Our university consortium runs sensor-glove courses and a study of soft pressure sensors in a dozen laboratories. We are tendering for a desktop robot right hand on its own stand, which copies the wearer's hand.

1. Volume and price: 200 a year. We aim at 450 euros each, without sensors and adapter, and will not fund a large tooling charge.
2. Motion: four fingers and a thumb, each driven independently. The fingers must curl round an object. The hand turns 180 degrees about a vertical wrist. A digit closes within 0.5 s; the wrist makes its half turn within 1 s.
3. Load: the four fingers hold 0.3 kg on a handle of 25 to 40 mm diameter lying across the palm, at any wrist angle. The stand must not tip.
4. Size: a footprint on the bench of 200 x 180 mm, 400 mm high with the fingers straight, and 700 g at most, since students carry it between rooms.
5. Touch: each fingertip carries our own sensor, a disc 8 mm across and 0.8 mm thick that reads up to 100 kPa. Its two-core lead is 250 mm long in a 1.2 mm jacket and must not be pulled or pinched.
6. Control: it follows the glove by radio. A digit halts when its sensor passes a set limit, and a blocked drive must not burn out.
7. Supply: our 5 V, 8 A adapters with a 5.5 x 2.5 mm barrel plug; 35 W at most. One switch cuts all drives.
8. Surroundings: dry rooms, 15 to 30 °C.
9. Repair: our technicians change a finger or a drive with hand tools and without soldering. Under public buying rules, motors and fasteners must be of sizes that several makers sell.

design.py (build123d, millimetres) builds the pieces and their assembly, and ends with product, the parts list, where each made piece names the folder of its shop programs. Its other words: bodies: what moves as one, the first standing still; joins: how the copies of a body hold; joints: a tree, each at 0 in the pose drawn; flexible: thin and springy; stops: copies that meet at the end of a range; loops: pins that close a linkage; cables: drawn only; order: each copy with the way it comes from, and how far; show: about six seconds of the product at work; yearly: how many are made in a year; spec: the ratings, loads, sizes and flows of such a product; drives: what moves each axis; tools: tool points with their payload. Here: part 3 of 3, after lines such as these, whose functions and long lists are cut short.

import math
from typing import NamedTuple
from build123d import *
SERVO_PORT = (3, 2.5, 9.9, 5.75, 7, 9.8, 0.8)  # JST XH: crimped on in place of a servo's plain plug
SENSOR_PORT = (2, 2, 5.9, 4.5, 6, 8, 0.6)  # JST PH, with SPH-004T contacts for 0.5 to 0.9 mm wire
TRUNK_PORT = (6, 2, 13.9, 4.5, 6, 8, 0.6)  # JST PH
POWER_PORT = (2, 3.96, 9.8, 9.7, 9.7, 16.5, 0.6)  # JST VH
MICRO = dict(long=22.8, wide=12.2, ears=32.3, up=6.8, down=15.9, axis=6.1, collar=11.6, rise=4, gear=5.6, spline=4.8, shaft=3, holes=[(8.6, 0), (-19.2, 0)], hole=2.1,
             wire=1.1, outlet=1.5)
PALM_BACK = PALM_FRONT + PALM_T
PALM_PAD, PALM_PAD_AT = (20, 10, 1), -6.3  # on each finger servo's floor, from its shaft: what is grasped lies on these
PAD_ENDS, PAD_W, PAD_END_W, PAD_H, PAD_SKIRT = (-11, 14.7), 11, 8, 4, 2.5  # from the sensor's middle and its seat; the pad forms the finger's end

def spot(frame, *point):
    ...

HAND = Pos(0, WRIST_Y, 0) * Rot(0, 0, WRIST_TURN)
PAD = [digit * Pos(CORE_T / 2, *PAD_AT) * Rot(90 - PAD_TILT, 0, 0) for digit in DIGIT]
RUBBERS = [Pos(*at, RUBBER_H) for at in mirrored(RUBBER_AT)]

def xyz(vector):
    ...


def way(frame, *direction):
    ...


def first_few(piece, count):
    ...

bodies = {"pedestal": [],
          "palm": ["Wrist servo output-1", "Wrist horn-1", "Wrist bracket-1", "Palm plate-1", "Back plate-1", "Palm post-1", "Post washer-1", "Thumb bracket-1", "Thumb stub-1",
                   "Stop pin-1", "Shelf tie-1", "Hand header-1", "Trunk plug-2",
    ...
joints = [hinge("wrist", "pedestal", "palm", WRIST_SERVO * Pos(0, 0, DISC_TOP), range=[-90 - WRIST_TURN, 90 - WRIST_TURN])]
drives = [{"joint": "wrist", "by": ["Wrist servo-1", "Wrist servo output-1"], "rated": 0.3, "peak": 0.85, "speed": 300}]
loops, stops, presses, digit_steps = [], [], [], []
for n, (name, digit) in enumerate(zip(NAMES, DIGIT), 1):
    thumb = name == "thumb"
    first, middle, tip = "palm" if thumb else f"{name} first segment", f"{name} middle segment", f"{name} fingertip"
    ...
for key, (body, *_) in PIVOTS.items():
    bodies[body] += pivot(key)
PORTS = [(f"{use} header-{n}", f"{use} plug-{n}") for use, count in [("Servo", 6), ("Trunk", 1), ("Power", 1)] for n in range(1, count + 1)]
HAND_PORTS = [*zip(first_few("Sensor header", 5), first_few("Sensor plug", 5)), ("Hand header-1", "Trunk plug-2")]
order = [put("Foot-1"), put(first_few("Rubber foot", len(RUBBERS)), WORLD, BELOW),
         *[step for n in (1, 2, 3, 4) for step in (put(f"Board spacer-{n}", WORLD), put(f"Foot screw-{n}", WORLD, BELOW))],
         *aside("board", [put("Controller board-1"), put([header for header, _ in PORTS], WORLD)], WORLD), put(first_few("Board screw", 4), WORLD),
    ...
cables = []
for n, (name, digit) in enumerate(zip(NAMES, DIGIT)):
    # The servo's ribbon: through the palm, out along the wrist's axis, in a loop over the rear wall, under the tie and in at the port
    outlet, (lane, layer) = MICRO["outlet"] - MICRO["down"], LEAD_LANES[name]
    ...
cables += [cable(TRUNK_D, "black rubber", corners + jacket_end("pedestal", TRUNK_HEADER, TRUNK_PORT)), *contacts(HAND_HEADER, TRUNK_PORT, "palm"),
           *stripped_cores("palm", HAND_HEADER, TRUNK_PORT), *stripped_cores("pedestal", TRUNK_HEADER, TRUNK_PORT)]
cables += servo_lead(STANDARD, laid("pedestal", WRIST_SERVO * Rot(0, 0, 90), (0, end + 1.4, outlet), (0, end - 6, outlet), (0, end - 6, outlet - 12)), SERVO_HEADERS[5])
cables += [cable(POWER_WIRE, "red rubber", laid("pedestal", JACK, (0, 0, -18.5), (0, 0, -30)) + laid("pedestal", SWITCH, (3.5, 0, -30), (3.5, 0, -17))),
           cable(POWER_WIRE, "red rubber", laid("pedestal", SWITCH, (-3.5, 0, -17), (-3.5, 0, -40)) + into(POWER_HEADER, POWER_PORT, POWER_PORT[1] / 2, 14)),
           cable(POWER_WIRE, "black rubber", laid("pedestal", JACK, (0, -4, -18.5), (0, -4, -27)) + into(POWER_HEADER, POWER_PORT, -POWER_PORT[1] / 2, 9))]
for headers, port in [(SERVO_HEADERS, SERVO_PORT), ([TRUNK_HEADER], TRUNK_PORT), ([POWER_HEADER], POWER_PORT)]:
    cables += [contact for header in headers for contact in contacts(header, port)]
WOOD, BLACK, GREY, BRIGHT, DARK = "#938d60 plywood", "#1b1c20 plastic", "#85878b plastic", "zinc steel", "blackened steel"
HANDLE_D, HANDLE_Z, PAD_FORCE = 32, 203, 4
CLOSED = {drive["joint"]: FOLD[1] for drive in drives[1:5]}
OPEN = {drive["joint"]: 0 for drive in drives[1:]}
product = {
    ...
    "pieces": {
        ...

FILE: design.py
        **{name: {"bought": f"{kind}, keyed, {port[0]} pins at {port[1]} mm, {amps} A", "material": "pa6", "finish": "white plastic", "grams": grams}
           for port, amps, grams, kinds in [(SERVO_PORT, 3, 0.25, {"Servo header": "XH wire-to-board header", "Servo plug": "XH wire-to-board plug"}),
                                            (SENSOR_PORT, 2, 0.12, {"Sensor header": "PH wire-to-board header, side entry", "Sensor plug": "PH wire-to-board plug"}),
                                            (TRUNK_PORT, 2, 0.3, {"Trunk header": "PH wire-to-board header", "Hand header": "PH wire-to-board header, side entry",
                                                                  "Trunk plug": "PH wire-to-board plug"}),
                                            (POWER_PORT, 10, 1, {"Power header": "VH wire-to-board header", "Power plug": "VH wire-to-board plug"})]
           for name, kind in kinds.items()},
        **{name: {"bought": "nylon cable tie, 2.5 wide, tail cut off", "material": "pa6", "finish": "black plastic", "flexible": True, "grams": 0.15} for name in ("Cable tie", "Wire tie", "Shelf tie")},
        "Rubber foot": {"bought": "self-adhesive rubber foot 8 x 2.2, 1 kg", "material": "rubber", "finish": "black rubber", "grams": 0.12},
        **dict.fromkeys(("Post washer", "Stub washer"), {"bought": "ISO7089 M3", "finish": BRIGHT}),
        **{name: {"bought": size, "finish": finish} for name, size, finish in [
            ("Tower screw", "ISO7380 M3x12", DARK), ("Wrist servo screw", "ISO7380 M3x8", DARK), ("Post screw", "ISO7380 M3x8", DARK), ("Hatch screw", "ISO7380 M3x6", DARK),
            ("Tower nut", "ISO4032 M3", DARK), ("Wrist servo nut", "ISO4032 M3", DARK), ("Rod nut", "ISO4032 M2", DARK),
            ("Foot screw", "ISO7380 M3x8", DARK), ("Board screw", "ISO7380 M3x6", DARK),
            ("Knuckle screw", "ISO7045 M2x8", BRIGHT), ("Palm screw", "ISO7045 M2x8", BRIGHT), ("Bracket screw", "ISO7045 M2x5", BRIGHT), ("Thumb bracket screw", "ISO7045 M2x8", BRIGHT),
            ("Spacer screw", "ISO7045 M2x8", DARK), ("Back plate screw", "ISO7045 M2x8", DARK), ("Servo screw", "ISO7045 M2x8", DARK), ("Shelf screw", "ISO7045 M2x8", DARK)]},
    },
    "bodies": bodies,
    "joins": [*[[foot, "Foot-1", "glue"] for foot in first_few("Rubber foot", len(RUBBERS))], ["Power switch-1", "Rear wall-1", "snap"],
              *[[wall, "Front wall-1", "glue"] for wall in first_few("Side wall", 2)],
              *[[*pair, "press"] for pair in presses], *[[dowel, "Palm plate-1", "press"] for dowel in first_few("Palm dowel", 2)],
              *[[f"Tower nut-{n}", plate, "glue"] for n, plate in enumerate(["Top plate-1"] * 4 + ["Front wall-1", "Rear wall-1"], 1)],
              # Sensor and pad are bonded to the cup with RTV silicone, which also beds the stripped end of the lead
              *[[f"{piece}-{n}", f"Sensor cup-{n}", "glue"] for piece in ("Pressure sensor", "Finger pad") for n in (1, 2, 3, 4, 5)],
              *[[f"Finger pad-{n}", f"Fingertip-{n}", "snap"] for n in (1, 2, 3, 4, 5)],
              *[[f"Palm pad-{n}", f"Micro servo-{n}", "glue"] for n in (1, 2, 3, 4)], ["Cable tie-1", "Rear wall-1", "tie"],
              ["Wire tie-1", "Foot-1", "tie"], ["Shelf tie-1", "Thumb bracket-1", "tie"],
              *[[insert, "Rear wall-1", "press"] for insert in first_few("Hatch insert", 2)],
              *[[header, "Controller board-1", "solder"] for header, _ in PORTS], *[[header, "Back plate-1", "solder"] for header, _ in HAND_PORTS],
              *[[plug, header, "press"] for header, plug in PORTS + HAND_PORTS]],  # their contacts' springs and their ramps hold them, and let go by hand
    "joints": joints,
    "stops": stops,
    "loops": loops,
    "drives": drives,
    # The fingers wrap a handle of 25 to 40 mm and press it onto the four palm pads; what they bear for it stands under "loads"
    "tools": [{"on": "Palm plate-1", "at": xyz(spot(HAND, 0, PALM_BACK - MICRO["down"] - PALM_PAD[2] - HANDLE_D / 2, HANDLE_Z)), "payload_kg": 0.3}],
    # 5 V, 8 A: adapter, Power socket, Power switch (it cuts all drives) and Power header, by red and black 0.75 mm2 wires; on the Controller board a 7 A fuse
    # in a holder, and a cut-off that opens for a reversed adapter or one over 6 V.
    # 3.3 V, 0.5 A: the board's regulator; it feeds the radio controller, the two current monitors and the sensors' dividers.
    # Five Micro servos (1 A at stall) and the Wrist servo (1.4 A), each with its own driver and potentiometer: a three-core ribbon each, to Servo headers 1 to 6.
    # Each header has its own shunt; a servo that draws over a third of its stall current for half a second is backed off until it draws no more.
    # Five Pressure sensors: a two-core lead each, to Sensor headers 1 to 5 on the Back plate; from its Hand header, one cable of six AWG 32 cores (five signals and ground)
    # runs down the front of the pedestal to the Trunk header. There is no brake, fan or other stop button.
    "cables": cables,
    "order": order,
    "show": [{"move": CLOSED | {"thumb root": 45}, "seconds": 1}, {"move": {"index knuckle": 0, "middle knuckle": 0, "wrist": 33}, "seconds": 1},
             {"move": OPEN | {"wrist": 120}, "seconds": 1.2}, {"move": {name: 76 for name in OPEN} | {"wrist": -55}, "seconds": 1.8}, {"move": OPEN | {"wrist": 0}, "seconds": 1}],
    "spec": {"grams": 540, "volts": 5, "watts": 35,
             "loads": [{"on": f"Finger pad-{n}", "newtons": PAD_FORCE, "way": way(pad, 0, 0, -1), "at": xyz(spot(pad, 0, 0, PAD_H))} for n, pad in enumerate(PAD, 1)]},
}
